**Background**

A national postal operator is renewing the hoists that lift parcel containers in its sorting halls. It buys by framework tender and needs 3,000 brake servo motors a year. Each one drives a hoist gearhead and holds the load when the supply is off. The operator's own fitters repair them on site with hand tools.

**Goals**

- 4.4 kW: 28 N m continuously at 1,500 rpm, and 70 N m at peak.
- Hold 28 N m with the brake supply off, also when worn and hot.
- Carry 1,600 N across the shaft at mid-keyway and 800 N along it, together, for 15,000 hours at rated speed.
- Brake and encoder can be reached with the motor still on its gearhead.
- At most 250 mm long behind the mounting face, within the flange's square except on the connector side, and at most 32 kg.

**Constraints**

- Gearhead: 180 mm square face, 152 mm pilot 7 mm high, four M12 socket screws on a 200 mm circle, fitted from the motor's side.
- Shaft: 30 h6, ending 79 mm from the mounting face, with an M8 end thread and a keyway 8 wide, 4 deep and 60 long, centred 44 mm from that face.
- Existing drives: 380 V three-phase for eight-pole synchronous motors, 12 A continuous and 30 A peak; brake supply 24 V, which may sag by 10 %; 2,500-line incremental feedback with index and commutation signals; a winding temperature signal.
- Existing cables fit M38 x 1.5 receptacles with six power and seventeen signal contacts.
- IP65, and IP54 at the shaft. Dusty air up to 40 °C, no forced cooling. The gearhead takes heat from the flange as well as a black-painted steel plate about 450 mm square would. Insulation class F.
- The maker is an electric motor works. Its winding machine uses a needle 2.8 mm wide, and assembly is by hand.

---

**Torque inside 250 mm**

The gearhead fixes the front, so the first question is how much of the 250 mm the motor proper may take. I choose permanent magnets on the rotor, because they leave almost all the heat in the stator, next to the outer wall. The rotor is 114.4 mm across its band and the stack is 90 mm long. Rated torque then asks for a shear stress in the air gap of 28,000 / (2π × 57.2² × 90) = 0.015 N/mm². That is moderate for a closed motor without a fan.

Each coil goes round a single tooth, so it stands only 10 mm out of the stack. Coils that span a whole pole, 53 mm at mid-slot, would overlap and stand out by about half their span, 27 mm. Over both ends that adds some 34 mm and makes the body 259 mm, which is too long.

The stator has twelve teeth. Loose teeth closed into a ring would take more copper, but twelve joints must then be held round by hand-built tooling. I keep one stamped ring and wind it through 4.4 mm slot mouths with the 2.8 mm needle. Each tooth gets 35 turns of 1.5 mm wire, so a slot holds 70 × 1.77 = 124 mm² of copper in about 290 mm², a little over 40 %. I estimate 150 V per 1,000 rpm, or about 225 V at rated speed, which leaves the 380 V drive room. Rated current should be 11.9 A.

Twelve slots and eight poles cog every 15°. The sixteen magnets therefore sit in two rows offset by 7.5°, so that one row's cogging opposes the other's. A glass-fibre band holds them.

**Shaft and bearings**

The side load acts 44 mm ahead of the mounting face. The bearing centres lie 18.5 and 152 mm behind it, so the front bearing carries 1,600 × 196 / 133.5 = 2,350 N, plus the 800 N thrust. A 6307 sees an equivalent load of about 2,760 N against a rating of 33.2 kN. That gives (33.2/2.76)³ × 10⁶ / 90,000 = 19,000 hours. A forward pull adds the wave washer's 130 N and leaves about 16,000. A 6207 would reach only about 10,000.

The front bearing is fixed between a shoulder and a circlip on the shaft, and between the shield and a screwed retainer. The rear 6206 floats against a wave washer, because the aluminium frame grows more than the steel shaft.

The output shaft is weakest at the inner end of its keyway. Taking a 26 mm core there, the side load bends it to 1,600 × 30 / 1,725 = 28 MPa and the 70 N m peak shears it at 20 MPa. Together that is 45 MPa, or 135 with a notch factor of 3, where C45 stands about 250 in reversed bending.

**Holding the load**

Springs apply the brake and a 24 V coil releases it. Six springs of 2 mm wire are compressed from 22 to 18.2 mm and give about 240 N each. A lined disc between the armature and a counter plate has two friction faces at a mean radius of 52.5 mm. With bedded lining at a friction of 0.35 it holds 2 × 0.35 × 1,440 × 0.0525 = 53 N m. I size it for 0.21, hot and glazed, with the gap worn from 0.2 to 0.45 mm and the springs down to about 1,350 N. That leaves 30 N m. A disc of 40 mm mean radius would hold only 23.

Stronger springs would help, but the coil must still pull them back on 21.6 V when hot. I estimate 1,440 N of pull across the worn gap, so the springs are already near that limit. Three spacers set the gap, each on a shim that can be exchanged for a thinner one to take up wear.

**Keeping 36 W away from the encoder**

The obvious order is magnet last, with its coil easy to reach. That puts 36 W beside the encoder, whose connector is rated for 105 °C. I turn the brake round. The magnet lies flat on the rear shield, which takes its heat, and the encoder stands behind the counter plate. A rubber ring around the brake keeps lining dust in.

The encoder's hollow shaft fits the end of the motor's shaft. A dog on a flat clocks it to the magnets, and slots in its thin spring mount trim the rest by 8° either way. The mount also lets the encoder follow the shaft along the axis.

**A body the fitters can open**

The M12 screws come in from the motor's side, so the body's corners are hollowed to a 23 mm radius. That leaves 0.9 mm beside an 18 mm screw head. Eight lobes beside the hollows carry the body's M8 screws.

The stator housing has one section over 131 mm, screw ports included, so it is a 6063 extrusion with no draft to machine away. The stator is shrunk in with 0.22 mm of interference. Its two registers have only 0.02 mm of play, because they centre the rotor in a 0.8 mm air gap.

Both shields and the brake housing are gravity die-cast in A356. The 17 mm flange and the solid lobes are too thick to pressure-cast soundly. The end cover has 3 mm walls and suits pressure casting in A380. Laminations are stamped, and the shaft is turned and ground. Brake plates are laser-cut and ground. The tooth insulators and the encoder cap are moulded. Bearings, seals, magnets, receptacles and plugs are bought.

O-rings of 2 mm cord, squeezed to 1.5 mm, seal the four body joints, and flat gaskets seal the receptacles. A thin lip seal runs on the shaft. Ahead of it is an empty seat for a 35 x 52 x 7 seal, for oily gearheads.

The phase and sensor leads leave the potted winding through a grommet in the rear shield. With the brake's leads they end in three sockets on the counter plate; the encoder has its own. The receptacles are wired to four matching plugs, so they come off with the brake housing.

Assembly starts with the stator. It goes into the hot housing, and the rear register is sized after it cools, because the shrink fit opens it. Next comes the rotor with the front shield already on its bearing, then the rear shield, brake, encoder, brake housing and cover. The rear shield has four screws of its own, so the rear bearing stays put when a fitter takes off the cover, the plugs and the brake housing.

**Check against the brief**

- **28 N m at 1,500 rpm, 40 °C:** to be tested. Hot copper loses 3 × 11.9² × 0.335 × 1.36 = 194 W. I estimate 310 W in all, with the housing just under 100 °C on the black plate. A bare bright plate would run it about 13 K hotter, past what I allow.
- **70 N m peak:** met in the shaft, at 135 MPa against 250; the current, 11.9 × 2.5 = 29.75 A of 30, is to be tested. It leaves out saturation, which must be worked out first; if that takes it past 30, the stack must grow.
- **Holding 28 N m:** to be tested. I calculate 30 N m worn and glazed, only 7 % over, so it rests on the friction staying above 0.2 and on springs of full force. Release on 21.6 V with a worn gap is to be tested too; its margin is also about 7 %. With a container hanging, 30 N m is too little: only 2 would be left to stop one that is already sinking. Before release the brake must get nine springs in place of six, and a magnet with half as much depth of copper again and thicker iron, for which the spare length has room. At the same 36 W that should pull half as hard again, which keeps the release margin as it is and leaves 30 × 1.5 = 45 N m worn and glazed; both tests are to be made on that brake.
- **Shaft loads for 15,000 hours:** met for fatigue, about 16,000 at worst; the life of the bearings' grease near 100 °C is to be tested. They must be ordered with a grease for 150 °C, as the encoder's are, and its hours worked out.
- **Access on the gearhead:** met; the screws of cover, brake housing, encoder and brake all face the rear. The container must be set down first. Re-shimming the brake does mean taking off the encoder and trimming it again.
- **Length:** met, 225 mm of 250. The brake's deeper magnet adds about 8 mm of coil and 3 mm of iron, which makes 236.
- **Section:** met; only the receptacles and labels on the connector side stand outside the 180 mm square.
- **Mass:** met, about 27 kg of 32, to which the deeper magnet adds little more than 1.
- **Gearhead, shaft and cable interfaces:** met as given: 180 mm face, 152 x 7 pilot, M12 on 200; shaft 30 h6, 79 out, M8, keyway 8 x 4 x 60 centred at 44; M38 x 1.5 with 6 and 17 contacts.
- **Drive:** eight poles, 2,500 lines with index and commutation tracks, and a sensor in the end winding: met. The 12 A limit is to be tested with the torque.
- **3,000 a year:** not shown; winding and hand-assembly times have to be worked out. The 2.8 mm needle has a 3.2 mm lane.
- **IP65 and IP54:** to be tested. The lip seal is NBR, good to about 100 °C, and friction heats it further, so it must change to FKM.
- **Class F:** not yet met, and to be tested. Wire, liners and resin are class F or better, but the FR4 ring board in the end winding has still to be proved at 155 °C. Ordinary FR4 is rated for about 130 °C, so before release the board must change to a class F glass-epoxy such as G-11. The model still has the FR4 board, the NBR lip seal, main bearings with no 150 °C grease specified, and the brake with six springs and the shallower magnet with its thinner iron.

The tightest spot is the encoder's connector. I expect about 102 °C there against its 105, so the heat run must measure it; if it is hotter, a connector with a higher rating must replace it.

design.py (build123d, millimetres) builds the pieces and their assembly, and ends with product, the parts list, where each made piece names the folder of its shop programs. Its other words: bodies: what moves as one, the first standing still; joins: how the copies of a body hold; joints: a tree, each at 0 in the pose drawn; after: joints that move first; flexible: thin and springy; stops: copies that meet at the end of a range; springs: their two ends; cables: drawn only; order: each copy with the way it comes from, and how far; show: about six seconds of the product at work; stands: false if it is held, hung or bolted down; mounted: what a wall, door or bench holds; carries: the load of its use; yearly: how many are made in a year; spec: the ratings, loads, sizes and flows of such a product; drives: what moves each axis; tools: tool points with their payload; tolerances: datums, sizes and fits that matter, by piece. Part 1 of 3:

FILE: design.py
"""Brake servo motor, 180 mm flange: 4.4 kW, 28 N m at 1500 rpm, eight poles, 24 V holding brake, 2500-line encoder.

Each piece is built with its Z along the motor's axis, toward the rear, and its Y up.
A station (..._X) is a distance behind the mounting face. Profiles are lists of (radius, z) or (radius, z, fillet).
"""
from math import acos, cos, degrees, radians, sin, sqrt, tan

from build123d import *


# ---------------------------------------------------------------- outside
FLANGE, FLANGE_R, FLANGE_T = 180, 22, 17
AXIS_Z = FLANGE / 2
MOUNT_PCD, MOUNT_D = 200, 13  # for four M12 socket screws, ISO 4762
SPIGOT_D, SPIGOT_H = 152, 7
LAND_D, LAND_H = 139, 6.5
RECESS_D, HUB_D = 130, 67.5
RIB_W, RIB_H, RIB_EDGE_R, RIB_BOSS_D = 12, 5, 1.2, 22
SEAT_D, SEAT_DEPTH, THROAT_D = 52, 7.3, 38  # the seat takes an optional 35 x 52 x 7 shaft seal, DIN 3760
LOBE_R, RELIEF_R = 10, 23
LOBE_OUT = FLANGE / 2 - LOBE_R
LOBE_IN = LOBE_OUT - RELIEF_R - LOBE_R
HOUSING_L, SHIELD_T, BRAKE_HOUSING_L, COVER_T = 131, 16, 53, 8
HOUSING_X = FLANGE_T
SHIELD_X = HOUSING_X + HOUSING_L
BRAKE_HOUSING_X = SHIELD_X + SHIELD_T
COVER_X = BRAKE_HOUSING_X + BRAKE_HOUSING_L
COVER_INSET, COVER_EDGE_R = 0.3, 2
EDGE = 0.5  # chamfers and lead-ins
LABEL, LABEL_R, LABEL_X = (54, 33), 1, 86.5
STICKER_D, STICKER_X = 29, 15
FILM_T = 0.2

# ---------------------------------------------------------------- castings and their joints
STOCK, COVER_STOCK = 1, 0.5  # machining stock on the gravity die castings, and on the pressure-cast cover
SHIELD_DRAFT, BRAKE_HOUSING_DRAFT, COVER_DRAFT = 1.2, 0.7, 1.7
WEB_T, COVER_WALL = 5, 3
BEARING_BOSS_D, WINDING_ROOM_D, BACK_RIB_Z, BACK_RIB_W, SCREW_BOSS_D = 91, 158, 16, 4, 17
REGISTER_D, REGISTER_L, REGISTER_PLAY = 168, 7, 0.1
WIDE_REGISTER_D = 173  # at the stator housing's rear, outside the groove of the stator's key
CENTRING_PLAY = 0.02  # in the stator housing's two registers, which set the bearings true to the stator and the flange
ORING_CORD, GROOVE_W, GROOVE_DEPTH, GROOVE_AT = 2, 3, 1.5, 2
EXTRUDED_BORE = 165
LOBES_A = [(x * LOBE_IN, y * LOBE_OUT) for x in (1, -1) for y in (1, -1)]  # on top and underneath
LOBES_B = [(y, x) for x, y in LOBES_A]  # at the sides
LOBES = LOBES_A + LOBES_B
PITCH = {2: 0.4, 3: 0.5, 4: 0.7, 6: 1, 8: 1.25}
CLEAR = {2: 2.2, 3: 3.4, 4: 4.5, 6: 6.6, 8: 9}
TAP_DRILL = {2: 1.6, 3: 2.5, 4: 3.3, 6: 5, 8: 6.8}
M8_BORE, FRONT_SINK, REAR_SINK = 14, 9, 8.5
M8_THREAD, M2_THREAD = 23, 5.5
COVER_BORE, COVER_SINK, COVER_THREAD, COVER_PITCH = 8, 4.5, 11, (166, 70)
PRY_D, PRY_DEPTH, PRY_AT = 12.7, 2, [(32, -90), (-32, -90)]  # notches underneath, to lever the cover off its O-ring
DOWEL_D, DOWEL_AT, DOWEL_OUT, DOWEL_HOLE = 4, (36, -83.5), 6, 4.3  # the registers centre, the dowels only clock
RETAINER_PCD, RETAINER_ANGLE, RETAINER_BORE = 112, 90, 12
RETAINER_SEAT, SEAL_WASHER = 6.5, (6.7, 10, 1)  # the retainer screws' heads bear on bonded seals
RETAINER_D, RETAINER_ID, RETAINER_T = 130, 70, 6.35
SHIELD_WEB_Z, SHIELD_WEB_T, SHIELD_LIP_Z, SHIELD_HOLE = 10, 4, 18, 46
WINDOW_R, WINDOW_W, WINDOW_FROM, WINDOW_ARC = 74.5, 8, 66, 40
GROMMET_GRIP, GROMMET_LIP, GROMMET_LIP_T = 0.1, 1.4, 1.5
EARTH_R, EARTH_ANGLE, EARTH_Z, EARTH_FACE = 74, 48, 14.5, 10

# ---------------------------------------------------------------- shaft and bearings
SHAFT_D, SHAFT_OUT, SHAFT_THREAD = 30, 79, 25  # 30 h6, with an M8 end
KEY_W, KEYWAY_L, KEYWAY_DEPTH, KEYWAY_X = 8, 60, 4, -44  # DIN 6885 A, 8 x 7
FRONT_BEARING, FRONT_BEARING_X = (35, 80, 21), 8  # 6307
REAR_BEARING, REAR_BEARING_X = (30, 62, 16), 144  # 6206
FRONT_SHOULDER_X = FRONT_BEARING_X + FRONT_BEARING[2]
FRONT_BOSS_X = FRONT_SHOULDER_X - 0.3  # the narrowest outer ring, 20.88, still stands proud, so that the retainer grips it
FRONT_BORE_D = FRONT_BEARING[1] - 0.02  # M7: the shield is warmed to take the ring
SEAL, SEAL_X = (35, 45, 4), 2
TRACK_D, TRACK_NOSE_D, TRACK_ANGLE = 34.9, 32, 20  # the seals' track, 35 h11, which the bearing passes freely, and its lead-in, DIN 3760
WAVE, WAVE_GAP = (51, 61, 0.5), 2
CLIP_T, CLIP_GROOVE, FRONT_CLIP_D, REAR_CLIP_D = 1.5, 1.6, 33, 26.6  # DIN 471, 35 and 28
COLLAR_D, CORE_SEAT_D, REAR_SHOULDER_D, HUB_SEAT_D = 48, 42, 36, 28
BEARING_FIT, CORE_FIT = 0.01, 0.05  # interference
STATOR_FIT = 0.22  # shrunk in at 140 C; 0.06 is left at the housing's rated 100 C, and the grip lasts to 130 C
TAB_DEPTH, HUB_KEY_L, HUB_KEY_H, HUB_KEY_AT = 2.5, 18, 7, 19
STUB_D, STUB_L, STUB_THREAD = 8, 10, 11
DOG_D, DOG_L, DOG_FLAT, DOG_PLAY = 12, 2.5, 4.2, 0.05  # a flat in line with the keyways clocks the encoder to the magnets

# ---------------------------------------------------------------- stator and rotor
STACK_X, STACK_L, STATOR_SHEET_T, ROTOR_SHEET_T = 48, 90, 0.35, 0.5
STATOR_COUNT, ROTOR_COUNT = round(STACK_L / STATOR_SHEET_T), round(STACK_L / ROTOR_SHEET_T)
STATOR_D, STATOR_BORE, TEETH = 170, 116, 12
TOOTH_W, TIP_U, YOKE_U, SLOT_MOUTH, SLOT_R, NEEDLE_LANE = 16, 60, 74.5, 4.4, 0.5, 3.2  # for a winding needle 2.8 wide
STATOR_KEY, STATOR_KEY_R, STATOR_KEY_ANGLE, NOTCH_D = (3, 16), 84.5, 247, 3.1  # clocks the stack while the housing cools, where its wall is thick
STATOR_KEY_X = STACK_X + STACK_L - STATOR_KEY[1]
LINER_T, LINER_FLANGE = 0.25, 5.5
LIP_T, LIP_L, BED_H, CHEEK_T, CHEEK_H = 0.8, 3, 2, 1.5, 10.5
COIL_FROM, COIL_TO, COIL_IN, COIL_BUILD = 60.3, 74.2, 9.1, 7.8  # 35 turns lie in layers of 8, 8, 8, 8 and 3 beside the needle's lane
WIRE_D, COIL_END = 1.5, (63, 5)  # 0.67 ohm between lines
RING_BOARD = (119, 157, 2)
LEAD_R, LEAD_D, LEAD_ANGLES, SENSOR_ANGLE = 75.5, 2.6, (66.5, 75, 83.5), 105
COIL_HOLE, LEAD_HOLE = 1.8, 2.8
SENSOR, SENSOR_LEAD_D, SENSOR_SLEEVE, SENSOR_HOLE = (3, 8), 1.1, (2.4, 3.4, 19), 3.6
SENSOR_CLEARANCE = 6  # from its leads' hole to the ring board's live copper: protective separation, IEC 61800-5-1
POTTING_FRONT, POTTING_REAR = 11, 14.5
POTTING_LIP_D, POTTING_LIP = 165.6, 2.7  # stands 0.3 from the rear shield, and keeps the stack at its shoulder
CORE_D, POLES, SKEW = 104, 8, 7.5
MAGNET_T, MAGNET_EDGE, MAGNET_ARC, MAGNET_L, BAND_T = 4.8, 1.9, 42, 44.5, 0.4
BALANCE_D = CORE_D + 2 * MAGNET_T  # the band laps over both rings, and holds them when heat has eased their fit
BALANCE_T, BALANCE_PCD, BALANCE_HOLE, BALANCE_HOLES = 3.42, 84, 6, 12

# ---------------------------------------------------------------- brake
# The magnet lies flat on the rear shield, which takes its heat and keeps it within 5 K of the frame.
# The counter plate and the dust ring shut the friction disc in, and the encoder stands behind them.
BRAKE_D, BRAKE_BORE, BRAKE_PCD, BRAKE_ANGLE, BRAKE_SEAT_D = 140, 56, 127, 30, 134
BRAKE_BODY_T, ARMATURE_T, DISC_T, PLATE_T, PLATE_BORE = 23, 6, 6, 6, 27
AIR_GAP = 0.2  # shimmed to within 0.05; worn to 0.45, it is still closed by the coil at 120 C on 21.6 V
DISC_D, LINING_ID, CARRIER_D, CARRIER_T = 114, 96, 111, 3
LINING_T = (DISC_T - CARRIER_T) / 2
BOND_PCD, BOND_HOLE, BOND_HOLES = 101, 3.5, 12  # the lining is pressed through these
BRAKE_BODY_X = BRAKE_HOUSING_X
POLE_X = BRAKE_BODY_X + BRAKE_BODY_T
ARMATURE_X = POLE_X + AIR_GAP
DISC_X = ARMATURE_X + ARMATURE_T
PLATE_X = DISC_X + DISC_T
BRAKE_BACK_X = PLATE_X + PLATE_T
SPACER_D, SPACER_SINK, GUIDE_HOLE = 10, 2, 10.4
SHIM = (6.2, 9.8, 0.3)  # chosen by feeler gauge from 0.05 to 0.5; a thinner one takes up wear
SPACER_L = PLATE_X - POLE_X + 2 * SPACER_SINK - SHIM[2]
COIL_GROOVE = (78, 112, 16.5)
YOKE_T = BRAKE_BODY_T - COIL_GROOVE[2]
BRAKE_LEAD_D, BRAKE_LEAD_Z, BRAKE_LEAD_ANGLE, BRAKE_LEAD_HOLE, LEAD_SLEEVE = 1.6, 9.5, 95, 5, (3.4, 4.9, 14.5)
SPRING_PCD, SPRING_D, SPRING_WIRE, SPRING_FREE, POCKET_D, POCKET_DEPTH = 126, 10, 2, 22, 10.5, 18  # 240 N each: 53 N m at a friction of 0.35, and 32 at 0.21
SPRING_L = POCKET_DEPTH + AIR_GAP
SPRING_ANGLES = [BRAKE_ANGLE + 120 * k + side for k in range(3) for side in (40, 80)]
DUST_RING_T, DUST_RING_LAP, DUST_RING_RELIEF, DUST_RING_GRIP = 1.2, 3.5, 0.2, 1.3  # drawn unstretched; it still grips when the brake is hot
MODULE, HUB_TEETH, HUB_L, HUB_NECK_D, HUB_NECK_L, HUB_KEYWAY = 1.5, 32, 41, 42, 26, 17.3  # its teeth take the disc while the springs are still free
HUB_CUP_D, HUB_SEAT_L = 39, 29.8  # its cup holds the circlip, and laps over the encoder's nose
HUB_RECESS_D, HUB_RECESS_DEPTH = 53, 4  # in the counter plate, for the hub's end
HUB_X = REAR_BEARING_X + REAR_BEARING[2]

# ---------------------------------------------------------------- encoder
ENCODER_X, ENCODER_D, ENCODER_L, CHAMBER_D = 196.5, 46, 17, 35
NOSE_D, NOSE_L, ENCODER_FLANGE_D, PAD_Z = 26, 9.5, 66, 14.5
PAD_H, PAD_RELIEF, PAD_ANGLE = 1, 12.7, 21  # the mount touches the encoder on two pads only, and bends between them as the shaft grows
ENCODER_BEARING, ENCODER_LIP, GLUE_PLAY = (12, 21, 5), 1, 0.03  # 6801, sealed, bonded in and on
CHAMBER_Z = ENCODER_LIP + 2 * ENCODER_BEARING[2]
CODE_DISC, CODE_DISC_Z, QUILL_L = (33, 1), 13.5, 15.5
BOARD_T, BOARD_HOLE, BOARD_PCD, BOARD_ANGLE = 1.6, 13, 40.4, 30
HEADER, HEADER_Y = (22, 4, 4.2), 15  # JST GH, 15 ways
LID_H, LID_WALL, LID_POST, LID_WELL, LID_HOLE, LID_BAY = 3.6, 1.2, 5.4, 12.6, 10, (23.6, 11.4)  # the bay leaves the header free
MOUNT_T, MOUNT_BEND, MOUNT_HOLE, MOUNT_PITCH = 0.3, 1.5, 48, 57
WING_W, WING_LEG, WING_TIP, WING_PCD, WING_SWING, WING_CORNER = 20, 35.5, 46.5, 83, 8, 2
MOUNT_X = ENCODER_X + PAD_Z
WING_Z = BRAKE_BACK_X - MOUNT_X
P_CLIP, P_CLIP_R, P_CLIP_ANGLE, P_CLIP_REACH = (4, 6, 0.8), 62, 112, 7.5  # bore, width and strip

# ---------------------------------------------------------------- plugs on the counter plate, between the motor's leads and the receptacles'
PHASE_LINK, BRAKE_LINK, SENSOR_LINK = (4, 7.5, 61), (2, 5, BRAKE_LEAD_ANGLE), (2, 3.5, 133)  # ways, pitch and angle
LINK_R, LINK_DEEP, LINK_H, LINK_WALL, LINK_FLOOR, LINK_EAR = 66, 11, 11, 1, 5, (7, 2)
LINK_IN_Z, LINK_OUT_Z, LINK_TOP, LINK_CRIMP = 2.8, 13, 15, 3  # the cover stands 1.8 behind the plugs, and keeps them in
LEAD_BEND, PIGTAIL_R = 8.4, 77.2

# ---------------------------------------------------------------- receptacles
SOCKET_X, SOCKET_Y = BRAKE_HOUSING_X + BRAKE_HOUSING_L / 2, 24
SOCKET_SEAT = 89.2
SOCKET_HOLE, SOCKET_THREAD = 30, 6
GASKET_T, GASKET_SQUEEZE, GASKET_R = 1.5, 0.3, 1
SOCKET_RIB_W, SOCKET_RIB_Y = 26, 78  # keeps the receptacles' inner screw holes blind
SOCKET_Z = AXIS_Z + SOCKET_SEAT + GASKET_T - GASKET_SQUEEZE
BASE, BASE_T, BASE_R, BASE_PITCH, BASE_HOLE = 42, 4.3, 4, 32, 4.2
BARREL_D, BARREL_FROM, BARREL_TO, BARREL_TAIL = 38, 8, 29, 29  # M38 x 1.5
RUN_OUT_D, RUN_OUT_Z, RUN_OUT_W = 36, 10.5, 2
INSERT_D, INSERT_FROM, INSERT_TO, CUP_Z = 25, -2.5, 15, -5
POWER_PIN, POWER_PCD, SIGNAL_PIN, SIGNAL_PCDS = 3, 16, 1.5, (9, 19)
CAP_D, CAP_RIM, CAP_L, CAP_WALL, PIP_D, PIP_H = 47.5, 4.5, 15.5, 1.2, 4.5, 7
CAP_RIBS, CAP_RIB, CAP_RIB_ANGLE = 4, (0.8, 1.6), 20
CAP_GRIP = 0.2  # the soft skirt stretches over the thread


# ---------------------------------------------------------------- shared shapes
def polar(radius, angle):
    return radius * cos(radians(angle)), radius * sin(radians(angle))


def beside(radius, angle, aside):
    """A spot at this radius and angle, moved aside along the tangent."""
    return tuple(a + b for a, b in zip(polar(radius, angle), polar(aside, angle + 90)))


def circle_of(diameter, count, first=0):
    return [polar(diameter / 2, first + 360 * k / count) for k in range(count)]


def corners_of(width, height):
    return [(x * width / 2, y * height / 2) for x, y in ((1, 1), (-1, 1), (-1, -1), (1, -1))]


MOUNT_HOLES = circle_of(MOUNT_PCD, 4, 45)
RETAINER_HOLES = circle_of(RETAINER_PCD, 3, RETAINER_ANGLE)
BRAKE_HOLES = circle_of(BRAKE_PCD, 3, BRAKE_ANGLE)
SPRING_HOLES = [polar(SPRING_PCD / 2, a) for a in SPRING_ANGLES]
WING_HOLES = circle_of(WING_PCD, 2)
BOARD_HOLES = circle_of(BOARD_PCD, 3, BOARD_ANGLE)
MOUNT_SCREWS = circle_of(MOUNT_PITCH, 2, 90)
BASE_HOLES = corners_of(BASE_PITCH, BASE_PITCH)
COVER_HOLES = corners_of(*COVER_PITCH)
POWER_PINS = circle_of(POWER_PCD, 5, 180)[::-1] + [(0, 0)]  # contacts 1 to 6: earth, U, V, W, brake plus, brake minus
SIGNAL_PINS = circle_of(SIGNAL_PCDS[1], 11, 90) + circle_of(SIGNAL_PCDS[0], 5) + [(0, 0)]  # contacts 1 to 17
TOOTH_ANGLES = [360 / TEETH * k for k in range(TEETH)]
EARTH_AT = polar(EARTH_R, EARTH_ANGLE)
LEADS, SENSOR_AT = [polar(LEAD_R, a) for a in LEAD_ANGLES], polar(LEAD_R, SENSOR_ANGLE)
STATOR_KEY_AT = polar(STATOR_KEY_R, STATOR_KEY_ANGLE)
P_CLIP_SCREW = beside(P_CLIP_R, P_CLIP_ANGLE, P_CLIP_REACH)
LINK_SCREWS = [beside(LINK_R - LINK_EAR[0] / 2, angle, side * (ways * pitch + LINK_EAR[0] + LINK_WALL) / 2) for ways, pitch, angle in (PHASE_LINK, BRAKE_LINK, SENSOR_LINK) for side in (1, -1)]
PLATE_SCREWS = [*WING_HOLES, P_CLIP_SCREW, *LINK_SCREWS]


def at(points, z):
    return [(x, y, z) for x, y in points]


def section(points, plane=Plane.XZ):
    """A closed outline; a third number rounds that corner."""
    with BuildSketch(plane) as outline:
        Polygon(*[p[:2] for p in points], align=None)
        for x, y, radius in (p for p in points if len(p) == 3):
            fillet(outline.vertices().sort_by_distance((x, y, 0))[0], radius)
    return outline.sketch


def ring(inside, outside, z, length, edge=0):
    """The section of a plain ring, with its outer edges broken."""
    r, top = outside / 2, z + length
    rim = [(r - edge, z), (r, z + edge), (r, top - edge), (r - edge, top)] if edge else [(r, z), (r, top)]
    return section([(inside / 2, z), *rim, (inside / 2, top)])


def lobed(z, inset=0):
    """The body's outline: a square whose corners are relieved for the mounting bolts."""
    wide, narrow = FLANGE - 2 * inset, 2 * (LOBE_IN + LOBE_R - inset)
    with BuildSketch(Plane.XY.offset(z)) as outline:
        Rectangle(2 * LOBE_OUT, 2 * LOBE_OUT)
        with GridLocations(2 * LOBE_OUT, 2 * LOBE_OUT, 2, 2):
            Circle(RELIEF_R + inset, mode=Mode.SUBTRACT)
        RectangleRounded(wide, narrow, LOBE_R - inset)
        RectangleRounded(narrow, wide, LOBE_R - inset)
    return outline.sketch


def stepped(*steps):
    """A round hole, core pin or boss through (diameter, z) steps."""
    with BuildPart() as solid:
        revolve(section([(0, steps[0][1]), *[(d / 2, z) for d, z in steps if d], (0, steps[-1][1])]), Axis.Z)
    return solid.part


def cone(diameter, z_from, z_to, draft):
    """A cast boss or core that has this diameter at z_from, and grows toward z_to by its draft."""
    return stepped((diameter, z_from), (diameter + 2 * abs(z_to - z_from) * tan(radians(draft)), z_to))


def point_of(diameter):
    return diameter / 2 / tan(radians(70))


def drilled(diameter, z, depth):
    """A blind hole from z; a negative depth runs toward the front."""
    way = depth / abs(depth)
    return stepped((diameter, z), (diameter, z + depth), (0, z + depth + way * point_of(diameter)))


def tap_hole_depth(size, thread):
    return thread + 3 * PITCH[size]


def tapped(size, z, thread):
    """A blind tapped hole from z, drilled three pitches deeper than its thread."""
    way, core = thread / abs(thread), TAP_DRILL[size]
    floor = z + way * tap_hole_depth(size, abs(thread))
    return stepped((size, z), (size, z + thread), (core, z + thread), (core, floor), (0, floor + way * point_of(core)))


def register(diameter, z, way, play=REGISTER_PLAY):
    """A register's profile from the joint face to its tip: the O-ring groove and the lead-in."""
    r, root = (diameter - play) / 2, diameter / 2 - GROOVE_DEPTH
    steps = [(r, 0), (r, GROOVE_AT), (root, GROOVE_AT), (root, GROOVE_AT + GROOVE_W), (r, GROOVE_AT + GROOVE_W), (r, REGISTER_L - EDGE), (r - EDGE, REGISTER_L)]
    return [(radius, z + way * along) for radius, along in steps]


def spline_outline(play=0):
    """The brake hub's 20 degree involute teeth, a list of points to a flank; play thickens and lengthens them."""
    pitch_r = MODULE * HUB_TEETH / 2
    base_r, root_r, tip_r = pitch_r * cos(radians(20)), pitch_r - 1.25 * MODULE + 4 * play, pitch_r + MODULE + 4 * play
    involute = lambda r: degrees(tan(acos(min(base_r / r, 1))) - acos(min(base_r / r, 1)))
    half = lambda r: 90 / HUB_TEETH + degrees(play / pitch_r) + involute(pitch_r) - involute(r)
    radii = [root_r + (tip_r - root_r) * k / 3 for k in range(4)]
    return [[polar(r, 360 / HUB_TEETH * k + side * half(r)) for r in radii[::-side]] for k in range(HUB_TEETH) for side in (-1, 1)]


def toothed(z, play=0):
    flanks = spline_outline(play)
    with BuildSketch(Plane.XY.offset(z)) as outline:
        with BuildLine():
            for flank, following in zip(flanks, flanks[1:] + flanks[:1]):
                ThreePointArc(flank[0], flank[2], flank[-1])
                Line(flank[-1], following[0])
        make_face()
    return outline.sketch


FAR = 125  # beyond the flange's corners


# ---------------------------------------------------------------- front shield
FRONT_SHIELD_FACE = [(SPIGOT_D / 2, 0), (SPIGOT_D / 2, 0.8 - SPIGOT_H), (SPIGOT_D / 2 - 0.8, -SPIGOT_H), (LAND_D / 2 + EDGE, -SPIGOT_H), (LAND_D / 2, -LAND_H),
                     (SEAT_D / 2 + EDGE, -LAND_H), (SEAT_D / 2, EDGE - LAND_H), (SEAT_D / 2, SEAT_DEPTH - LAND_H)]
FRONT_SHIELD_BORE = [(FRONT_BORE_D / 2 + EDGE, FRONT_BOSS_X), (FRONT_BORE_D / 2, FRONT_BOSS_X - EDGE), (FRONT_BORE_D / 2, FRONT_BEARING_X),
                     (RETAINER_ID / 2, FRONT_BEARING_X), (RETAINER_ID / 2, SEAL_X + SEAL[2]), (SEAL[1] / 2 + EDGE, SEAL_X + SEAL[2]), (SEAL[1] / 2, SEAL_X + SEAL[2] - EDGE),
                     (SEAL[1] / 2, SEAL_X), (THROAT_D / 2, SEAL_X), (THROAT_D / 2, -1)]
FRONT_SHIELD_REGISTER = register(REGISTER_D, FLANGE_T, 1, CENTRING_PLAY)


def front_pockets():
    """The six hollows between the ribs of the front recess."""
    with BuildPart() as pockets:
        with BuildSketch(Plane.XY.offset(-RIB_H)) as plan:
            Circle(RECESS_D / 2 - 0.2)
            Circle(HUB_D / 2 + 0.8, mode=Mode.SUBTRACT)
            with PolarLocations(RECESS_D / 4, 6, RETAINER_ANGLE):
                Rectangle(RECESS_D / 2 + 2, RIB_W, mode=Mode.SUBTRACT)
            with Locations(*RETAINER_HOLES):
                Circle(RIB_BOSS_D / 2, mode=Mode.SUBTRACT)
            fillet(plan.vertices(), 3)
        extrude(amount=RIB_H, dir=(0, 0, 1), taper=6)
        fillet(pockets.edges().group_by(Axis.Z)[-1], 1.5)
    return pockets.part


def front_recess(nose):
    """The room between hub and spigot, with the hollows in its floor and their edges rounded."""
    with BuildPart() as recess:
        add(front_pockets())
        add(stepped((SPIGOT_D, nose), (SPIGOT_D, -RIB_H)))
        rib_tops = recess.faces().filter_by(Plane.XY).sort_by(Axis.Z)[1]
        fillet([edge for outline in rib_tops.inner_wires() for edge in outline.edges()], RIB_EDGE_R)
        revolve(section([(HUB_D / 2 - 0.15, nose), (HUB_D / 2 + 0.5, 0), (RECESS_D / 2 - 0.4, 0), (RECESS_D / 2 + 0.25, nose)]), Axis.Z, mode=Mode.INTERSECT)
    return recess.part


def rear_pockets():
    """The six hollows between the ribs behind the web."""
    with BuildPart() as pockets:
        with BuildSketch(Plane.XY.offset(BACK_RIB_Z)) as plan:
            Circle(WINDING_ROOM_D / 2)
            Circle(BEARING_BOSS_D / 2, mode=Mode.SUBTRACT)
            with PolarLocations(WINDING_ROOM_D / 4, 6, RETAINER_ANGLE):
                Rectangle(WINDING_ROOM_D / 2 + 2, BACK_RIB_W, mode=Mode.SUBTRACT)
            add(screw_bosses(0), mode=Mode.SUBTRACT)
            smooth = sqrt(RETAINER_PCD ** 2 + SCREW_BOSS_D ** 2) / 2  # where a boss's flanks run into its round end
            fillet([v for v in plan.vertices() if abs(Vector(v).length - smooth) > 0.1], 3.5)
        extrude(amount=BACK_RIB_Z - WEB_T, dir=(0, 0, -1), taper=3)
        fillet(pockets.edges().group_by(Axis.Z)[0], 2)
    return pockets.part


def screw_bosses(z):
    """The retainer screws' bosses, each tied to the bearing's boss."""
    with BuildSketch(Plane.XY.offset(z)) as plan:
        with PolarLocations(RETAINER_PCD / 2 - SCREW_BOSS_D / 2, 3, RETAINER_ANGLE):
            SlotCenterToCenter(SCREW_BOSS_D, SCREW_BOSS_D)
    return plan.sketch


def cast_front_shield():
    back, boss, nose, both = FLANGE_T + STOCK, FRONT_SHOULDER_X + STOCK, -SPIGOT_H - STOCK, 2 * STOCK
    tip = back + REGISTER_L
    with BuildPart() as casting:
        with BuildSketch(Plane.XY.offset(back)):
            RectangleRounded(FLANGE, FLANGE, FLANGE_R)
        extrude(amount=-back - STOCK, taper=SHIELD_DRAFT)
        add(cone(SPIGOT_D + both, nose, 0, 3))
        add(cone(REGISTER_D + both, tip, FLANGE_T, 3))
        # front recess, hub and ribs; the hub is cast solid under its riser
        add(front_recess(nose), mode=Mode.SUBTRACT)
        # bearing boss, room for the end winding, ribs and screw bosses
        add(stepped((BEARING_BOSS_D + 2, BACK_RIB_Z), (BEARING_BOSS_D + 2, boss)))
        revolve(section([(BEARING_BOSS_D / 2 - 0.6, boss), (BEARING_BOSS_D / 2, BACK_RIB_Z), (WINDING_ROOM_D / 2, BACK_RIB_Z), (WINDING_ROOM_D / 2 + 0.6, boss)]), Axis.Z, mode=Mode.SUBTRACT)
        add(rear_pockets(), mode=Mode.SUBTRACT)
        extrude(screw_bosses(BACK_RIB_Z), boss - BACK_RIB_Z, taper=3)
        with Locations(*RETAINER_HOLES):
            add(cone(RETAINER_BORE - both, -RIB_H, WEB_T - 1.5, -3), mode=Mode.SUBTRACT)
        seat = FRONT_BEARING[1] / 2 - STOCK
        revolve(section([(0, boss), (seat, boss), (seat - 0.8, FRONT_BEARING_X + STOCK, 1.5), (0, FRONT_BEARING_X + STOCK)]), Axis.Z, mode=Mode.SUBTRACT)
        # cored holes
        with Locations(*MOUNT_HOLES):
            add(cone(MOUNT_D - both, -STOCK, back, -2), mode=Mode.SUBTRACT)
        with Locations(*LOBES):
            add(cone(M8_BORE - both, -STOCK, FRONT_SINK - STOCK, -3), mode=Mode.SUBTRACT)
            add(cone(CLEAR[8] - both, FRONT_SINK - STOCK, back, -3), mode=Mode.SUBTRACT)
    return casting.part


def make_front_shield():
    tip = FLANGE_T + REGISTER_L
    with BuildPart() as shield:
        add(cast_front_shield())
        revolve(section([(FAR, -9), (FAR, 0), *FRONT_SHIELD_FACE, (0, SEAT_DEPTH - LAND_H), (0, -9)]), Axis.Z, mode=Mode.SUBTRACT)
        revolve(section([(FAR, 32), (FAR, FLANGE_T), *FRONT_SHIELD_REGISTER, (70, tip), (70, FRONT_BOSS_X), *FRONT_SHIELD_BORE, (0, -1), (0, 32)]), Axis.Z, mode=Mode.SUBTRACT)
        with Locations(*MOUNT_HOLES):
            add(stepped((MOUNT_D + 2 * EDGE, 0), (MOUNT_D, EDGE), (MOUNT_D, FLANGE_T)), mode=Mode.SUBTRACT)
        with Locations(*LOBES):
            add(stepped((M8_BORE + 2 * EDGE, 0), (M8_BORE, EDGE), (M8_BORE, FRONT_SINK), (CLEAR[8], FRONT_SINK), (CLEAR[8], FLANGE_T)), mode=Mode.SUBTRACT)
        with Locations(*RETAINER_HOLES):
            add(stepped((RETAINER_BORE + 2 * EDGE, -RIB_H), (RETAINER_BORE, EDGE - RIB_H), (RETAINER_BORE, RETAINER_SEAT), (CLEAR[6], RETAINER_SEAT), (CLEAR[6], FRONT_SHOULDER_X)), mode=Mode.SUBTRACT)
        with Locations(DOWEL_AT):
            add(drilled(DOWEL_D, FLANGE_T, -DOWEL_OUT - 1), mode=Mode.SUBTRACT)
    return shield.part


# ---------------------------------------------------------------- stator housing
HOUSING_STEP = HOUSING_L - REGISTER_L - EDGE
HOUSING_BORE = [(WIDE_REGISTER_D / 2 + EDGE, HOUSING_L), (WIDE_REGISTER_D / 2, HOUSING_L - 3 * EDGE), (WIDE_REGISTER_D / 2, HOUSING_STEP), (STATOR_D / 2 + EDGE, HOUSING_STEP),
                (STATOR_D / 2, HOUSING_STEP - 3 * EDGE), (STATOR_D / 2, STACK_X - HOUSING_X), (REGISTER_D / 2, STACK_X - HOUSING_X), (REGISTER_D / 2, 3 * EDGE)]
KEY_GROOVE_L = SHIELD_X - STATOR_KEY_X + EDGE


def make_stator_housing():
    with BuildPart() as housing:
        extrude(lobed(0), HOUSING_L)
        chamfer(housing.edges().filter_by(Plane.XY), EDGE)
        revolve(section([(0, HOUSING_L), *HOUSING_BORE, (REGISTER_D / 2 + EDGE, 0), (0, 0)]), Axis.Z, mode=Mode.SUBTRACT)
        # extruded screw ports, tapped at both ends
        with Locations(*LOBES):
            add(stepped((8, 0), (8, M8_THREAD), (TAP_DRILL[8], M8_THREAD), (TAP_DRILL[8], HOUSING_L - M8_THREAD), (8, HOUSING_L - M8_THREAD), (8, HOUSING_L)), mode=Mode.SUBTRACT)
        with Locations(DOWEL_AT):
            add(drilled(DOWEL_HOLE, 0, DOWEL_OUT + 1), mode=Mode.SUBTRACT)
            add(drilled(DOWEL_HOLE, HOUSING_L, -DOWEL_OUT - 1), mode=Mode.SUBTRACT)
        with Locations(STATOR_KEY_AT):
            add(drilled(NOTCH_D, HOUSING_L, -KEY_GROOVE_L), mode=Mode.SUBTRACT)
    return housing.part


# ---------------------------------------------------------------- rear shield
BOSS_Z = REAR_BEARING_X - SHIELD_X
WAVE_SEAT_Z = BOSS_Z + REAR_BEARING[2] + WAVE_GAP
BRAKE_BOSS_Z, BRAKE_BOSS_D, SEAT_CLEAR_R = 5.5, 15, 72
REAR_BORE_D = REAR_BEARING[1] + 0.02  # H7: the outer ring floats
REAR_SHIELD_BORE = [(REAR_BORE_D / 2 + EDGE, BOSS_Z), (REAR_BORE_D / 2, BOSS_Z + EDGE), (REAR_BORE_D / 2, WAVE_SEAT_Z), (SHIELD_HOLE / 2, WAVE_SEAT_Z), (SHIELD_HOLE / 2, SHIELD_LIP_Z + 1)]
REAR_SHIELD_REGISTER = register(WIDE_REGISTER_D, 0, -1, CENTRING_PLAY)


def lead_window(grow=0):
    """The window in the web, wider at its front by its draft."""
    with BuildPart() as window:
        with BuildSketch(Plane.XY.offset(SHIELD_WEB_Z)):
            SlotArc(Edge.make_circle(WINDOW_R, start_angle=WINDOW_FROM, end_angle=WINDOW_FROM + WINDOW_ARC), WINDOW_W + 2 * grow)
        extrude(amount=SHIELD_WEB_T, dir=(0, 0, 1), taper=5)
    return window.part


def cast_rear_shield():
    back, web, both = SHIELD_T + STOCK, SHIELD_WEB_Z + SHIELD_WEB_T, 2 * STOCK
    front_tip, rear_tip = -REGISTER_L - STOCK, back + REGISTER_L
    with BuildPart() as casting:
        extrude(lobed(-STOCK), back + STOCK, taper=SHIELD_DRAFT)
        add(cone(WIDE_REGISTER_D + both, front_tip, 0, 3))
        add(cone(REGISTER_D + both, rear_tip, SHIELD_T, 2))
        # the web, between the winding's room and the brake's
        revolve(section([(0, front_tip), (80.4, front_tip), (79.6, SHIELD_WEB_Z, 1), (0, SHIELD_WEB_Z)]), Axis.Z, mode=Mode.SUBTRACT)
        revolve(section([(0, rear_tip), (79.6, rear_tip), (79, web, 0.8), (0, web)]), Axis.Z, mode=Mode.SUBTRACT)
        # the bearing's boss, shut at the rear under its riser
        revolve(section([(0, BOSS_Z - STOCK), (36, BOSS_Z - STOCK), (36.6, SHIELD_WEB_Z, 2), (40, SHIELD_WEB_Z), (40, web), (0, web)]), Axis.Z)
        # the brake magnet's seat and pilot
        add(stepped((BRAKE_SEAT_D + 1, web), (BRAKE_SEAT_D, back), (BRAKE_BORE + both + 0.4, back), (BRAKE_BORE + both, SHIELD_LIP_Z + STOCK)))
        with BuildSketch(Plane.XY.offset(SHIELD_WEB_Z + 1)):
            with Locations(*[Rot(0, 0, BRAKE_ANGLE + a) * Pos(58, 0) for a in (0, 120, 180, 240, 300)]):
                Rectangle(48, 4.5)
        extrude(amount=-5, taper=5)
        with Locations(*BRAKE_HOLES):
            add(stepped((BRAKE_BOSS_D - 1, BRAKE_BOSS_Z), (BRAKE_BOSS_D, SHIELD_WEB_Z), (BRAKE_BOSS_D, web), (BRAKE_BOSS_D - 0.6, back)))
        with Locations(EARTH_AT):
            add(stepped((8.4, BRAKE_BOSS_Z), (9.2, SHIELD_WEB_Z), (9.2, web), (8.8, EARTH_Z + STOCK)))
        seat = REAR_BEARING[1] / 2 - STOCK
        revolve(section([(0, BOSS_Z - STOCK), (seat, BOSS_Z - STOCK), (seat - 0.7, WAVE_SEAT_Z - STOCK, 1.5), (0, WAVE_SEAT_Z - STOCK)]), Axis.Z, mode=Mode.SUBTRACT)
        add(lead_window(), mode=Mode.SUBTRACT)
        # cored holes
        with Locations(*LOBES):
            add(cone(CLEAR[8] - both, back, -STOCK, -2), mode=Mode.SUBTRACT)
        with Locations(*LOBES_A):
            add(cone(M8_BORE - both, back, back - REAR_SINK, -3), mode=Mode.SUBTRACT)
    return casting.part


def make_rear_shield():
    pilot = (BRAKE_BORE - REGISTER_PLAY) / 2
    with BuildPart() as shield:
        add(cast_rear_shield())
        revolve(section([(FAR, -9), (FAR, 0), *REAR_SHIELD_REGISTER, (50, -REGISTER_L), (50, BOSS_Z), *REAR_SHIELD_BORE, (0, SHIELD_LIP_Z + 1), (0, -9)]), Axis.Z, mode=Mode.SUBTRACT)
        revolve(section([(FAR, 26), (FAR, SHIELD_T), *register(REGISTER_D, SHIELD_T, 1), (SEAT_CLEAR_R, SHIELD_T + REGISTER_L), (SEAT_CLEAR_R, SHIELD_T), (pilot, SHIELD_T),
                         (pilot, SHIELD_LIP_Z - EDGE), (pilot - EDGE, SHIELD_LIP_Z), (0, SHIELD_LIP_Z), (0, 26)]), Axis.Z, mode=Mode.SUBTRACT)
        with Locations(*LOBES_A):
            add(stepped((CLEAR[8], 0), (CLEAR[8], SHIELD_T - REAR_SINK), (M8_BORE, SHIELD_T - REAR_SINK), (M8_BORE, SHIELD_T)), mode=Mode.SUBTRACT)
        with Locations(*LOBES_B):
            Hole(CLEAR[8] / 2)
        with Locations(*BRAKE_HOLES):
            Hole(6 / 2)
        with Locations(EARTH_AT):
            add(stepped((4, BRAKE_BOSS_Z), (4, EARTH_Z), (EARTH_FACE, EARTH_Z), (EARTH_FACE, SHIELD_T)), mode=Mode.SUBTRACT)
        with Locations(DOWEL_AT):
            Hole(DOWEL_D / 2)
    return shield.part


def make_lead_grommet():
    with BuildPart() as grommet:
        add(lead_window(GROMMET_GRIP))
        with BuildSketch(Plane.XY.offset(SHIELD_WEB_Z + SHIELD_WEB_T)):  # its lip lies inward, away from the shield's wall
            SlotArc(Edge.make_circle(WINDOW_R - GROMMET_LIP / 2, start_angle=WINDOW_FROM - 1, end_angle=WINDOW_FROM + WINDOW_ARC + 1), WINDOW_W + GROMMET_LIP)
        extrude(amount=GROMMET_LIP_T, dir=(0, 0, 1))
        with Locations(*LEADS):
            Hole(LEAD_D / 2)
        with Locations(SENSOR_AT):
            Hole(SENSOR_SLEEVE[1] / 2)
    return grommet.part


# ---------------------------------------------------------------- brake housing and end cover
REGISTER_BORE = [(REGISTER_D / 2 + EDGE, 0), (REGISTER_D / 2, 3 * EDGE), (REGISTER_D / 2, REGISTER_L + EDGE)]  # from either end
SOCKET_PLANE = Plane((0, SOCKET_SEAT, BRAKE_HOUSING_L / 2), x_dir=(0, 0, 1), z_dir=(0, 1, 0))
SOCKETS = [(0, SOCKET_Y), (0, -SOCKET_Y)]
SOCKET_SCREWS = [(x + u, y + v) for x, y in SOCKETS for u, v in BASE_HOLES]


def cast_brake_housing():
    back, middle = BRAKE_HOUSING_L + STOCK, BRAKE_HOUSING_L / 2
    with BuildPart() as casting:
        extrude(lobed(-STOCK), back + STOCK, taper=BRAKE_HOUSING_DRAFT)
        with BuildSketch(Plane.XY.offset(-STOCK)):  # stock on the receptacles' seat
            with Locations((0, SOCKET_SEAT)):
                Rectangle(2 * LOBE_IN + 8, 4 * STOCK)
        extrude(amount=back + STOCK, taper=BRAKE_HOUSING_DRAFT)
        # cores that meet half way
        for end in (-STOCK, back):
            add(cone(REGISTER_D - 2 * STOCK, end, middle, -1.5), mode=Mode.SUBTRACT)
            with Locations(*LOBES):
                add(cone(CLEAR[8] - 2 * STOCK, end, middle, -1.5), mode=Mode.SUBTRACT)
        with BuildSketch(Plane.XY.offset(middle)):
            with Locations((0, SOCKET_RIB_Y)):
                RectangleRounded(SOCKET_RIB_W, 10, 3, align=(Align.CENTER, Align.MIN))
        extrude(amount=middle + STOCK, both=True, taper=1.5)
    return casting.part


def make_brake_housing():
    length, mouth = BRAKE_HOUSING_L, [(FAR, -2), (FAR, 0), *REGISTER_BORE, (0, REGISTER_L + EDGE), (0, -2)]
    with BuildPart() as housing:
        add(cast_brake_housing())
        revolve(section(mouth), Axis.Z, mode=Mode.SUBTRACT)
        revolve(section([(r, length - z) for r, z in mouth]), Axis.Z, mode=Mode.SUBTRACT)
        split(bisect_by=SOCKET_PLANE, keep=Keep.BOTTOM)
        with Locations(SOCKET_PLANE):
            with Locations(*SOCKETS):
                Hole(SOCKET_HOLE / 2, 20)
            with Locations(*SOCKET_SCREWS):
                add(tapped(4, 0, -SOCKET_THREAD), mode=Mode.SUBTRACT)
        with Locations(*COVER_HOLES):
            add(tapped(4, length, -COVER_THREAD), mode=Mode.SUBTRACT)
        with Locations(*at(PRY_AT, length)):
            Hole(PRY_D / 2, PRY_DEPTH)
        with Locations(*at(LOBES_B, length)):
            CounterBoreHole(CLEAR[8] / 2, M8_BORE / 2, REAR_SINK)
        with Locations(DOWEL_AT):
            add(drilled(DOWEL_HOLE, 0, DOWEL_OUT + 1), mode=Mode.SUBTRACT)
    return housing.part


COVER_FLOOR, COVER_PAD_D = COVER_T - COVER_WALL, 20


def cast_end_cover():
    tip, seat = -REGISTER_L - COVER_STOCK, COVER_T - COVER_SINK
    with BuildPart() as casting:
        extrude(lobed(-COVER_STOCK, COVER_INSET), COVER_T + COVER_STOCK, taper=COVER_DRAFT)
        fillet(casting.edges().group_by(Axis.Z)[-1], COVER_EDGE_R)
        add(cone(REGISTER_D + 2 * COVER_STOCK - 0.2, tip, 0, 2))
        # room for the encoder and the plugs, with the sprue's pad in the middle
        revolve(section([(0, tip), (79.6, tip), (79, COVER_FLOOR, 2), (COVER_PAD_D / 2 + 1, COVER_FLOOR), (COVER_PAD_D / 2, COVER_FLOOR - 1), (0, COVER_FLOOR - 1)]), Axis.Z, mode=Mode.SUBTRACT)
        # cored lobes and cast screw holes
        with Locations(*LOBES):
            add(cone(11, -COVER_STOCK, COVER_FLOOR, -5), mode=Mode.SUBTRACT)
        with Locations(*COVER_HOLES):
            add(cone(CLEAR[4], seat, -COVER_STOCK, 4.5), mode=Mode.SUBTRACT)
            add(cone(COVER_BORE - 0.4, seat, COVER_T, 4.5), mode=Mode.SUBTRACT)
    return casting.part


def make_end_cover():
    pad = COVER_FLOOR - COVER_STOCK
    with BuildPart() as cover:
        add(cast_end_cover())
        revolve(section([(FAR, -9), (FAR, 0), *register(REGISTER_D, 0, -1), (50, -REGISTER_L), (50, pad), (0, pad), (0, -9)]), Axis.Z, mode=Mode.SUBTRACT)
    return cover.part


# ---------------------------------------------------------------- shaft and rotor
CORE_SEAT_X, CORE_SEAT_END = STACK_X - BALANCE_T, REAR_BEARING_X - 2
FRONT_JOURNAL_D, REAR_JOURNAL_D, CORE_JOURNAL_D = FRONT_BEARING[0] + BEARING_FIT, REAR_BEARING[0] + BEARING_FIT, CORE_SEAT_D + CORE_FIT
HUB_JOURNAL_D, STUB_JOURNAL_D = HUB_SEAT_D - 0.01, STUB_D - 0.02
FRONT_GROOVE_X, REAR_GROOVE_X = FRONT_BEARING_X - CLIP_GROOVE, HUB_X + HUB_SEAT_L
STUB_X, STUB_END = ENCODER_X - EDGE, ENCODER_X + STUB_L
DOG_X = STUB_X - DOG_L
HUB_KEY_X = HUB_X + HUB_KEY_AT
TAB_SLOT_FROM = CORE_SEAT_X + 0.05
# (for what, seat's diameter, depth, middle, length)
KEYWAYS = [("output", SHAFT_D, KEYWAY_DEPTH, KEYWAY_X, KEYWAY_L),
           ("rotor core", CORE_SEAT_D, TAB_DEPTH, (TAB_SLOT_FROM + SHIELD_X) / 2, SHIELD_X - TAB_SLOT_FROM),
           ("brake hub", HUB_SEAT_D, KEYWAY_DEPTH, HUB_KEY_X, HUB_KEY_L)]
SHAFT_NOSE, LEAD_IN, CENTRE_D = 1, (0.4, 0.4), 9
TRACK_RISE = (TRACK_D - TRACK_NOSE_D) / 2
# (diameter, station where it ends, height and length of its lead-in), from each end of the shaft toward the collar
SHAFT_FRONT = [(SHAFT_D, -SPIGOT_H, SHAFT_NOSE, SHAFT_NOSE), (TRACK_D, FRONT_BEARING_X, TRACK_RISE, TRACK_RISE / tan(radians(TRACK_ANGLE))),
               (FRONT_JOURNAL_D, FRONT_SHOULDER_X, 0, 0), (COLLAR_D, CORE_SEAT_X, *LEAD_IN)]
SHAFT_REAR = [(STUB_JOURNAL_D, STUB_X, EDGE, EDGE), (DOG_D, DOG_X, *LEAD_IN), (HUB_JOURNAL_D, HUB_X - EDGE, *LEAD_IN), (REAR_JOURNAL_D, REAR_BEARING_X, *LEAD_IN),
              (REAR_SHOULDER_D, CORE_SEAT_END, *LEAD_IN), (CORE_JOURNAL_D, CORE_SEAT_X, *LEAD_IN), (COLLAR_D, CORE_SEAT_X - 1, *LEAD_IN)]


def shaft_steps(steps, z):
    """The profile of a stepped shaft end, each step with its lead-in."""
    way, points = (1 if steps[0][1] > z else -1), []
    for diameter, end, rise, run in steps:
        points += [(diameter / 2 - rise, z), (diameter / 2, z + way * run), (diameter / 2, end)]
        z = end
    return list(dict.fromkeys(points))


def make_shaft():
    with BuildPart() as shaft:
        revolve(section([(0, -SHAFT_OUT), *shaft_steps(SHAFT_FRONT, -SHAFT_OUT)[:-1], *shaft_steps(SHAFT_REAR, STUB_END)[-2::-1], (0, STUB_END)]), Axis.Z)
        revolve(ring(FRONT_CLIP_D, COLLAR_D, FRONT_GROOVE_X, CLIP_GROOVE), Axis.Z, mode=Mode.SUBTRACT)
        revolve(ring(REAR_CLIP_D, COLLAR_D, REAR_GROOVE_X, CLIP_GROOVE), Axis.Z, mode=Mode.SUBTRACT)
        for _, diameter, depth, middle, length in KEYWAYS:
            with BuildSketch(Plane((0, diameter / 2 - depth, middle), x_dir=(0, 0, 1), z_dir=(0, 1, 0))):
                SlotOverall(length, KEY_W)
            extrude(amount=depth + 1, mode=Mode.SUBTRACT)
        with Locations((0, DOG_FLAT, DOG_X)):
            Box(DOG_D, DOG_D, DOG_L, align=(Align.CENTER, Align.MIN, Align.MIN), mode=Mode.SUBTRACT)
        add(tapped(8, -SHAFT_OUT, SHAFT_THREAD), mode=Mode.SUBTRACT)
        add(stepped((CENTRE_D, -SHAFT_OUT), (0, CENTRE_D / 2 / tan(radians(30)) - SHAFT_OUT)), mode=Mode.SUBTRACT)
        add(tapped(4, STUB_END, -STUB_THREAD), mode=Mode.SUBTRACT)
    return shaft.part


TAB_W, TAB_Y = KEY_W - 0.1, CORE_SEAT_D / 2 - TAB_DEPTH + 0.3  # keys the core to the shaft


def make_rotor_lamination():
    with BuildPart() as sheet:
        with BuildSketch():
            Circle(CORE_D / 2)
            Circle(CORE_SEAT_D / 2, mode=Mode.SUBTRACT)
            with Locations((0, TAB_Y)):
                Rectangle(TAB_W, 2 * TAB_DEPTH, align=(Align.CENTER, Align.MIN))
        extrude(amount=ROTOR_SHEET_T)
    return sheet.part

def make_balance_ring():
    with BuildPart() as plate:
        revolve(section([(CORE_SEAT_D / 2 + EDGE, 0), (BALANCE_D / 2, 0), (BALANCE_D / 2, BALANCE_T), (CORE_SEAT_D / 2, BALANCE_T), (CORE_SEAT_D / 2, EDGE)]), Axis.Z)
        with PolarLocations(BALANCE_PCD / 2, BALANCE_HOLES):
            Hole(BALANCE_HOLE / 2)  # for balancing putty
    return plate.part


def make_magnet():
    seat, half = CORE_D / 2 + 0.03, MAGNET_ARC / 2
    with BuildPart() as magnet:
        with BuildSketch():
            with BuildLine():
                ThreePointArc(polar(seat, -half), (seat, 0), polar(seat, half))
                Line(polar(seat, half), polar(seat + MAGNET_EDGE, half))
                ThreePointArc(polar(seat + MAGNET_EDGE, half), (CORE_D / 2 + MAGNET_T, 0), polar(seat + MAGNET_EDGE, -half))
                Line(polar(seat + MAGNET_EDGE, -half), polar(seat, -half))
            make_face()
        extrude(amount=MAGNET_L / 2, both=True)
    return magnet.part


def make_magnet_band():
    with BuildPart() as band:
        revolve(ring(BALANCE_D, BALANCE_D + 2 * BAND_T, 0, STACK_L + 2 * BALANCE_T), Axis.Z)
    return band.part


def make_bearing_retainer():
    with BuildPart() as plate:
        revolve(ring(RETAINER_ID, RETAINER_D, 0, RETAINER_T), Axis.Z)
        with Locations(*RETAINER_HOLES):
            Hole(6 / 2)
    return plate.part


# ---------------------------------------------------------------- stator
def slot_outline():
    """One slot, about the line half way between two teeth."""
    half = radians(180 / TEETH)
    turned = lambda u, v: (u * cos(half) + v * sin(half), v * cos(half) - u * sin(half))
    lip = turned(TIP_U, (TIP_U * sin(half) - SLOT_MOUTH / 2) / cos(half))
    side = [(STATOR_BORE / 2 - 1, -SLOT_MOUTH / 2), (*lip, SLOT_R), (*turned(TIP_U, TOOTH_W / 2), SLOT_R), (*turned(YOKE_U, TOOTH_W / 2), SLOT_R)]
    return side + [(YOKE_U / cos(half), 0)] + [(p[0], -p[1], *p[2:]) for p in side[::-1]]


def make_stator_lamination():
    with BuildPart() as sheet:
        with BuildSketch():
            Circle((STATOR_D + STATOR_FIT) / 2)
            Circle(STATOR_BORE / 2, mode=Mode.SUBTRACT)
            with PolarLocations(0, TEETH, 180 / TEETH):
                add(section(slot_outline(), Plane.XY), mode=Mode.SUBTRACT)
            with Locations(STATOR_KEY_AT):
                Circle(NOTCH_D / 2, mode=Mode.SUBTRACT)
        extrude(amount=STATOR_SHEET_T)
    return sheet.part


def make_slot_liner():
    v, t, reach = TOOTH_W / 2, LINER_T, TOOTH_W / 2 + LINER_FLANGE
    with BuildPart() as liner:
        extrude(section([(TIP_U, reach), (TIP_U, v, SLOT_R), (YOKE_U, v, SLOT_R), (YOKE_U, reach + 5), (YOKE_U - t, reach + 5),
                         (YOKE_U - t, v + t, SLOT_R - t), (TIP_U + t, v + t, SLOT_R - t), (TIP_U + t, reach)], Plane.XY), STACK_L, dir=(0, 0, 1))
    return liner.part


CHEEKS = [(COIL_FROM - CHEEK_T / 2, 28), (COIL_TO + CHEEK_T / 2, 35)]  # (middle, width)


def make_tooth_insulator():
    middle = (COIL_FROM + COIL_TO) / 2
    with BuildPart() as cap:
        extrude(section([(-COIL_IN, 0), (COIL_IN, 0), (COIL_IN, BED_H, BED_H - 0.01), (-COIL_IN, BED_H, BED_H - 0.01)], Plane.YZ.offset(COIL_FROM - EDGE)), COIL_TO - COIL_FROM + 2 * EDGE, dir=(1, 0, 0))
        with BuildSketch():
            for u, width in CHEEKS:
                with Locations((u, 0)):
                    Rectangle(CHEEK_T, width)
        extrude(amount=CHEEK_H, taper=1)
        with BuildSketch():
            with Locations((middle, COIL_IN - LIP_T / 2), (middle, LIP_T / 2 - COIL_IN)):
                Rectangle(COIL_TO - COIL_FROM - 2 * EDGE, LIP_T)
        extrude(amount=-LIP_L)
    return cap.part


def make_coil():
    with BuildPart() as coil:
        with BuildSketch(Plane.YZ.offset(COIL_FROM)):
            with Locations((0, STACK_L / 2)):
                RectangleRounded(2 * (COIL_IN + COIL_BUILD), STACK_L + 2 * (BED_H + COIL_BUILD), BED_H + COIL_BUILD)
                RectangleRounded(2 * COIL_IN, STACK_L + 2 * BED_H, BED_H - 0.01, mode=Mode.SUBTRACT)
        extrude(amount=COIL_TO - COIL_FROM)
        # the winding needle's way down the middle of each slot
        with Locations(Rot(0, 0, 180 / TEETH), Rot(0, 0, -180 / TEETH)):
            Box(STATOR_D, NEEDLE_LANE, 3 * STACK_L, mode=Mode.SUBTRACT)
        # start and finish of the wire
        with Locations((COIL_END[0], COIL_END[1], STACK_L + BED_H + 1), (COIL_END[0], -COIL_END[1], STACK_L + BED_H + 1)):
            Cylinder(WIRE_D / 2, CHEEK_H + RING_BOARD[2] - BED_H, align=(Align.CENTER, Align.CENTER, Align.MIN))
    return coil.part


def coil_ends(angle):
    """Where the start and the finish of the coil on that tooth stand."""
    (u, v), c, s = COIL_END, cos(radians(angle)), sin(radians(angle))
    return [(u * c - side * v * s, u * s + side * v * c) for side in (1, -1)]


def make_ring_board():
    with BuildPart() as board:
        revolve(ring(RING_BOARD[0], RING_BOARD[1], 0, RING_BOARD[2]), Axis.Z)
        with Locations(*[p for a in TOOTH_ANGLES for p in coil_ends(a)]):
            Hole(COIL_HOLE / 2)
        with Locations(*LEADS):
            Hole(LEAD_HOLE / 2)
        with Locations(SENSOR_AT):
            Hole(SENSOR_HOLE / 2)
    return board.part


def make_temperature_sensor():
    with BuildPart() as sensor:
        Cylinder(SENSOR[0] / 2, SENSOR[1], align=(Align.CENTER, Align.CENTER, Align.MIN))
    return sensor.part


FLIP = Rot(180, 0, 0)
TOOTH_ENDS = [Pos(0, 0, STACK_L), FLIP]
TOOTH_SIDES = [Pos(0, 0, 0), Pos(0, 0, STACK_L) * FLIP]


def make_potting():
    bore, wall, top = STATOR_BORE / 2, REGISTER_D / 2 - 0.2, STACK_L + POTTING_REAR
    with BuildPart() as resin:
        revolve(ring(2 * bore, 2 * wall, -POTTING_FRONT, POTTING_FRONT), Axis.Z)
        revolve(section([(bore, STACK_L), (POTTING_LIP_D / 2, STACK_L), (POTTING_LIP_D / 2, STACK_L + POTTING_LIP), (79.2, STACK_L + POTTING_LIP), (79.2, top), (bore, top)]), Axis.Z)
        with BuildSketch():
            with PolarLocations(0, TEETH, 180 / TEETH):
                add(section(slot_outline(), Plane.XY))
            Circle(bore, mode=Mode.SUBTRACT)
        extrude(amount=STACK_L)
        # what it is cast round
        coil, cap, liner = make_coil(), make_tooth_insulator(), make_slot_liner()
        add([Rot(0, 0, a) * side * liner for a in TOOTH_ANGLES for side in TOOTH_SIDES], mode=Mode.SUBTRACT)
        add([Rot(0, 0, a) * coil for a in TOOTH_ANGLES], mode=Mode.SUBTRACT)
        add([Rot(0, 0, a) * end * cap for a in TOOTH_ANGLES for end in TOOTH_ENDS], mode=Mode.SUBTRACT)
        revolve(ring(RING_BOARD[0], RING_BOARD[1], STACK_L + CHEEK_H, RING_BOARD[2]), Axis.Z, mode=Mode.SUBTRACT)
        with Locations(*LEADS):
            add(stepped((LEAD_HOLE, STACK_L + CHEEK_H + 1), (LEAD_HOLE, top)), mode=Mode.SUBTRACT)
        with Locations(SENSOR_AT):
            add(stepped((SENSOR[0], STACK_L + 1), (SENSOR[0], STACK_L + 1 + SENSOR[1]), (SENSOR_SLEEVE[1], STACK_L + 1 + SENSOR[1]), (SENSOR_SLEEVE[1], top)), mode=Mode.SUBTRACT)
    return resin.part


# ---------------------------------------------------------------- brake
def make_counter_plate():
    with BuildPart() as plate:
        revolve(ring(PLATE_BORE, BRAKE_D, 0, PLATE_T), Axis.Z)
        add(stepped((HUB_RECESS_D, 0), (HUB_RECESS_D, HUB_RECESS_DEPTH)), mode=Mode.SUBTRACT)
        with Locations(*BRAKE_HOLES):
            add(stepped((SPACER_D, 0), (SPACER_D, SPACER_SINK), (CLEAR[6], SPACER_SINK), (CLEAR[6], PLATE_T)), mode=Mode.SUBTRACT)
        with Locations(*PLATE_SCREWS):  # all outside the lining's track
            Hole(3 / 2)
    return plate.part


def make_armature():
    with BuildPart() as plate:
        revolve(ring(BRAKE_BORE, BRAKE_D, 0, ARMATURE_T), Axis.Z)
        with Locations(*BRAKE_HOLES):
            Hole(GUIDE_HOLE / 2)
    return plate.part


BRAKE_LEAD_WAY = Plane((0, 0, BRAKE_LEAD_Z), z_dir=(*polar(1, BRAKE_LEAD_ANGLE), 0))


def make_brake_body():
    top = BRAKE_BODY_T
    with BuildPart() as body:
        revolve(ring(BRAKE_BORE, BRAKE_D, 0, top, EDGE), Axis.Z)
        add(stepped((BRAKE_BORE + 2 * EDGE, 0), (BRAKE_BORE, EDGE)), mode=Mode.SUBTRACT)
        revolve(ring(COIL_GROOVE[0], COIL_GROOVE[1], YOKE_T, COIL_GROOVE[2]), Axis.Z, mode=Mode.SUBTRACT)
        with Locations(*at(BRAKE_HOLES, top)):
            CounterBoreHole(CLEAR[6] / 2, SPACER_D / 2, SPACER_SINK)
        with Locations(*at(SPRING_HOLES, top)):
            Hole(POCKET_D / 2, POCKET_DEPTH)
        with Locations(BRAKE_LEAD_WAY):
            add(stepped((BRAKE_LEAD_HOLE, COIL_GROOVE[1] / 2 - 1), (BRAKE_LEAD_HOLE, BRAKE_D / 2)), mode=Mode.SUBTRACT)
    return body.part
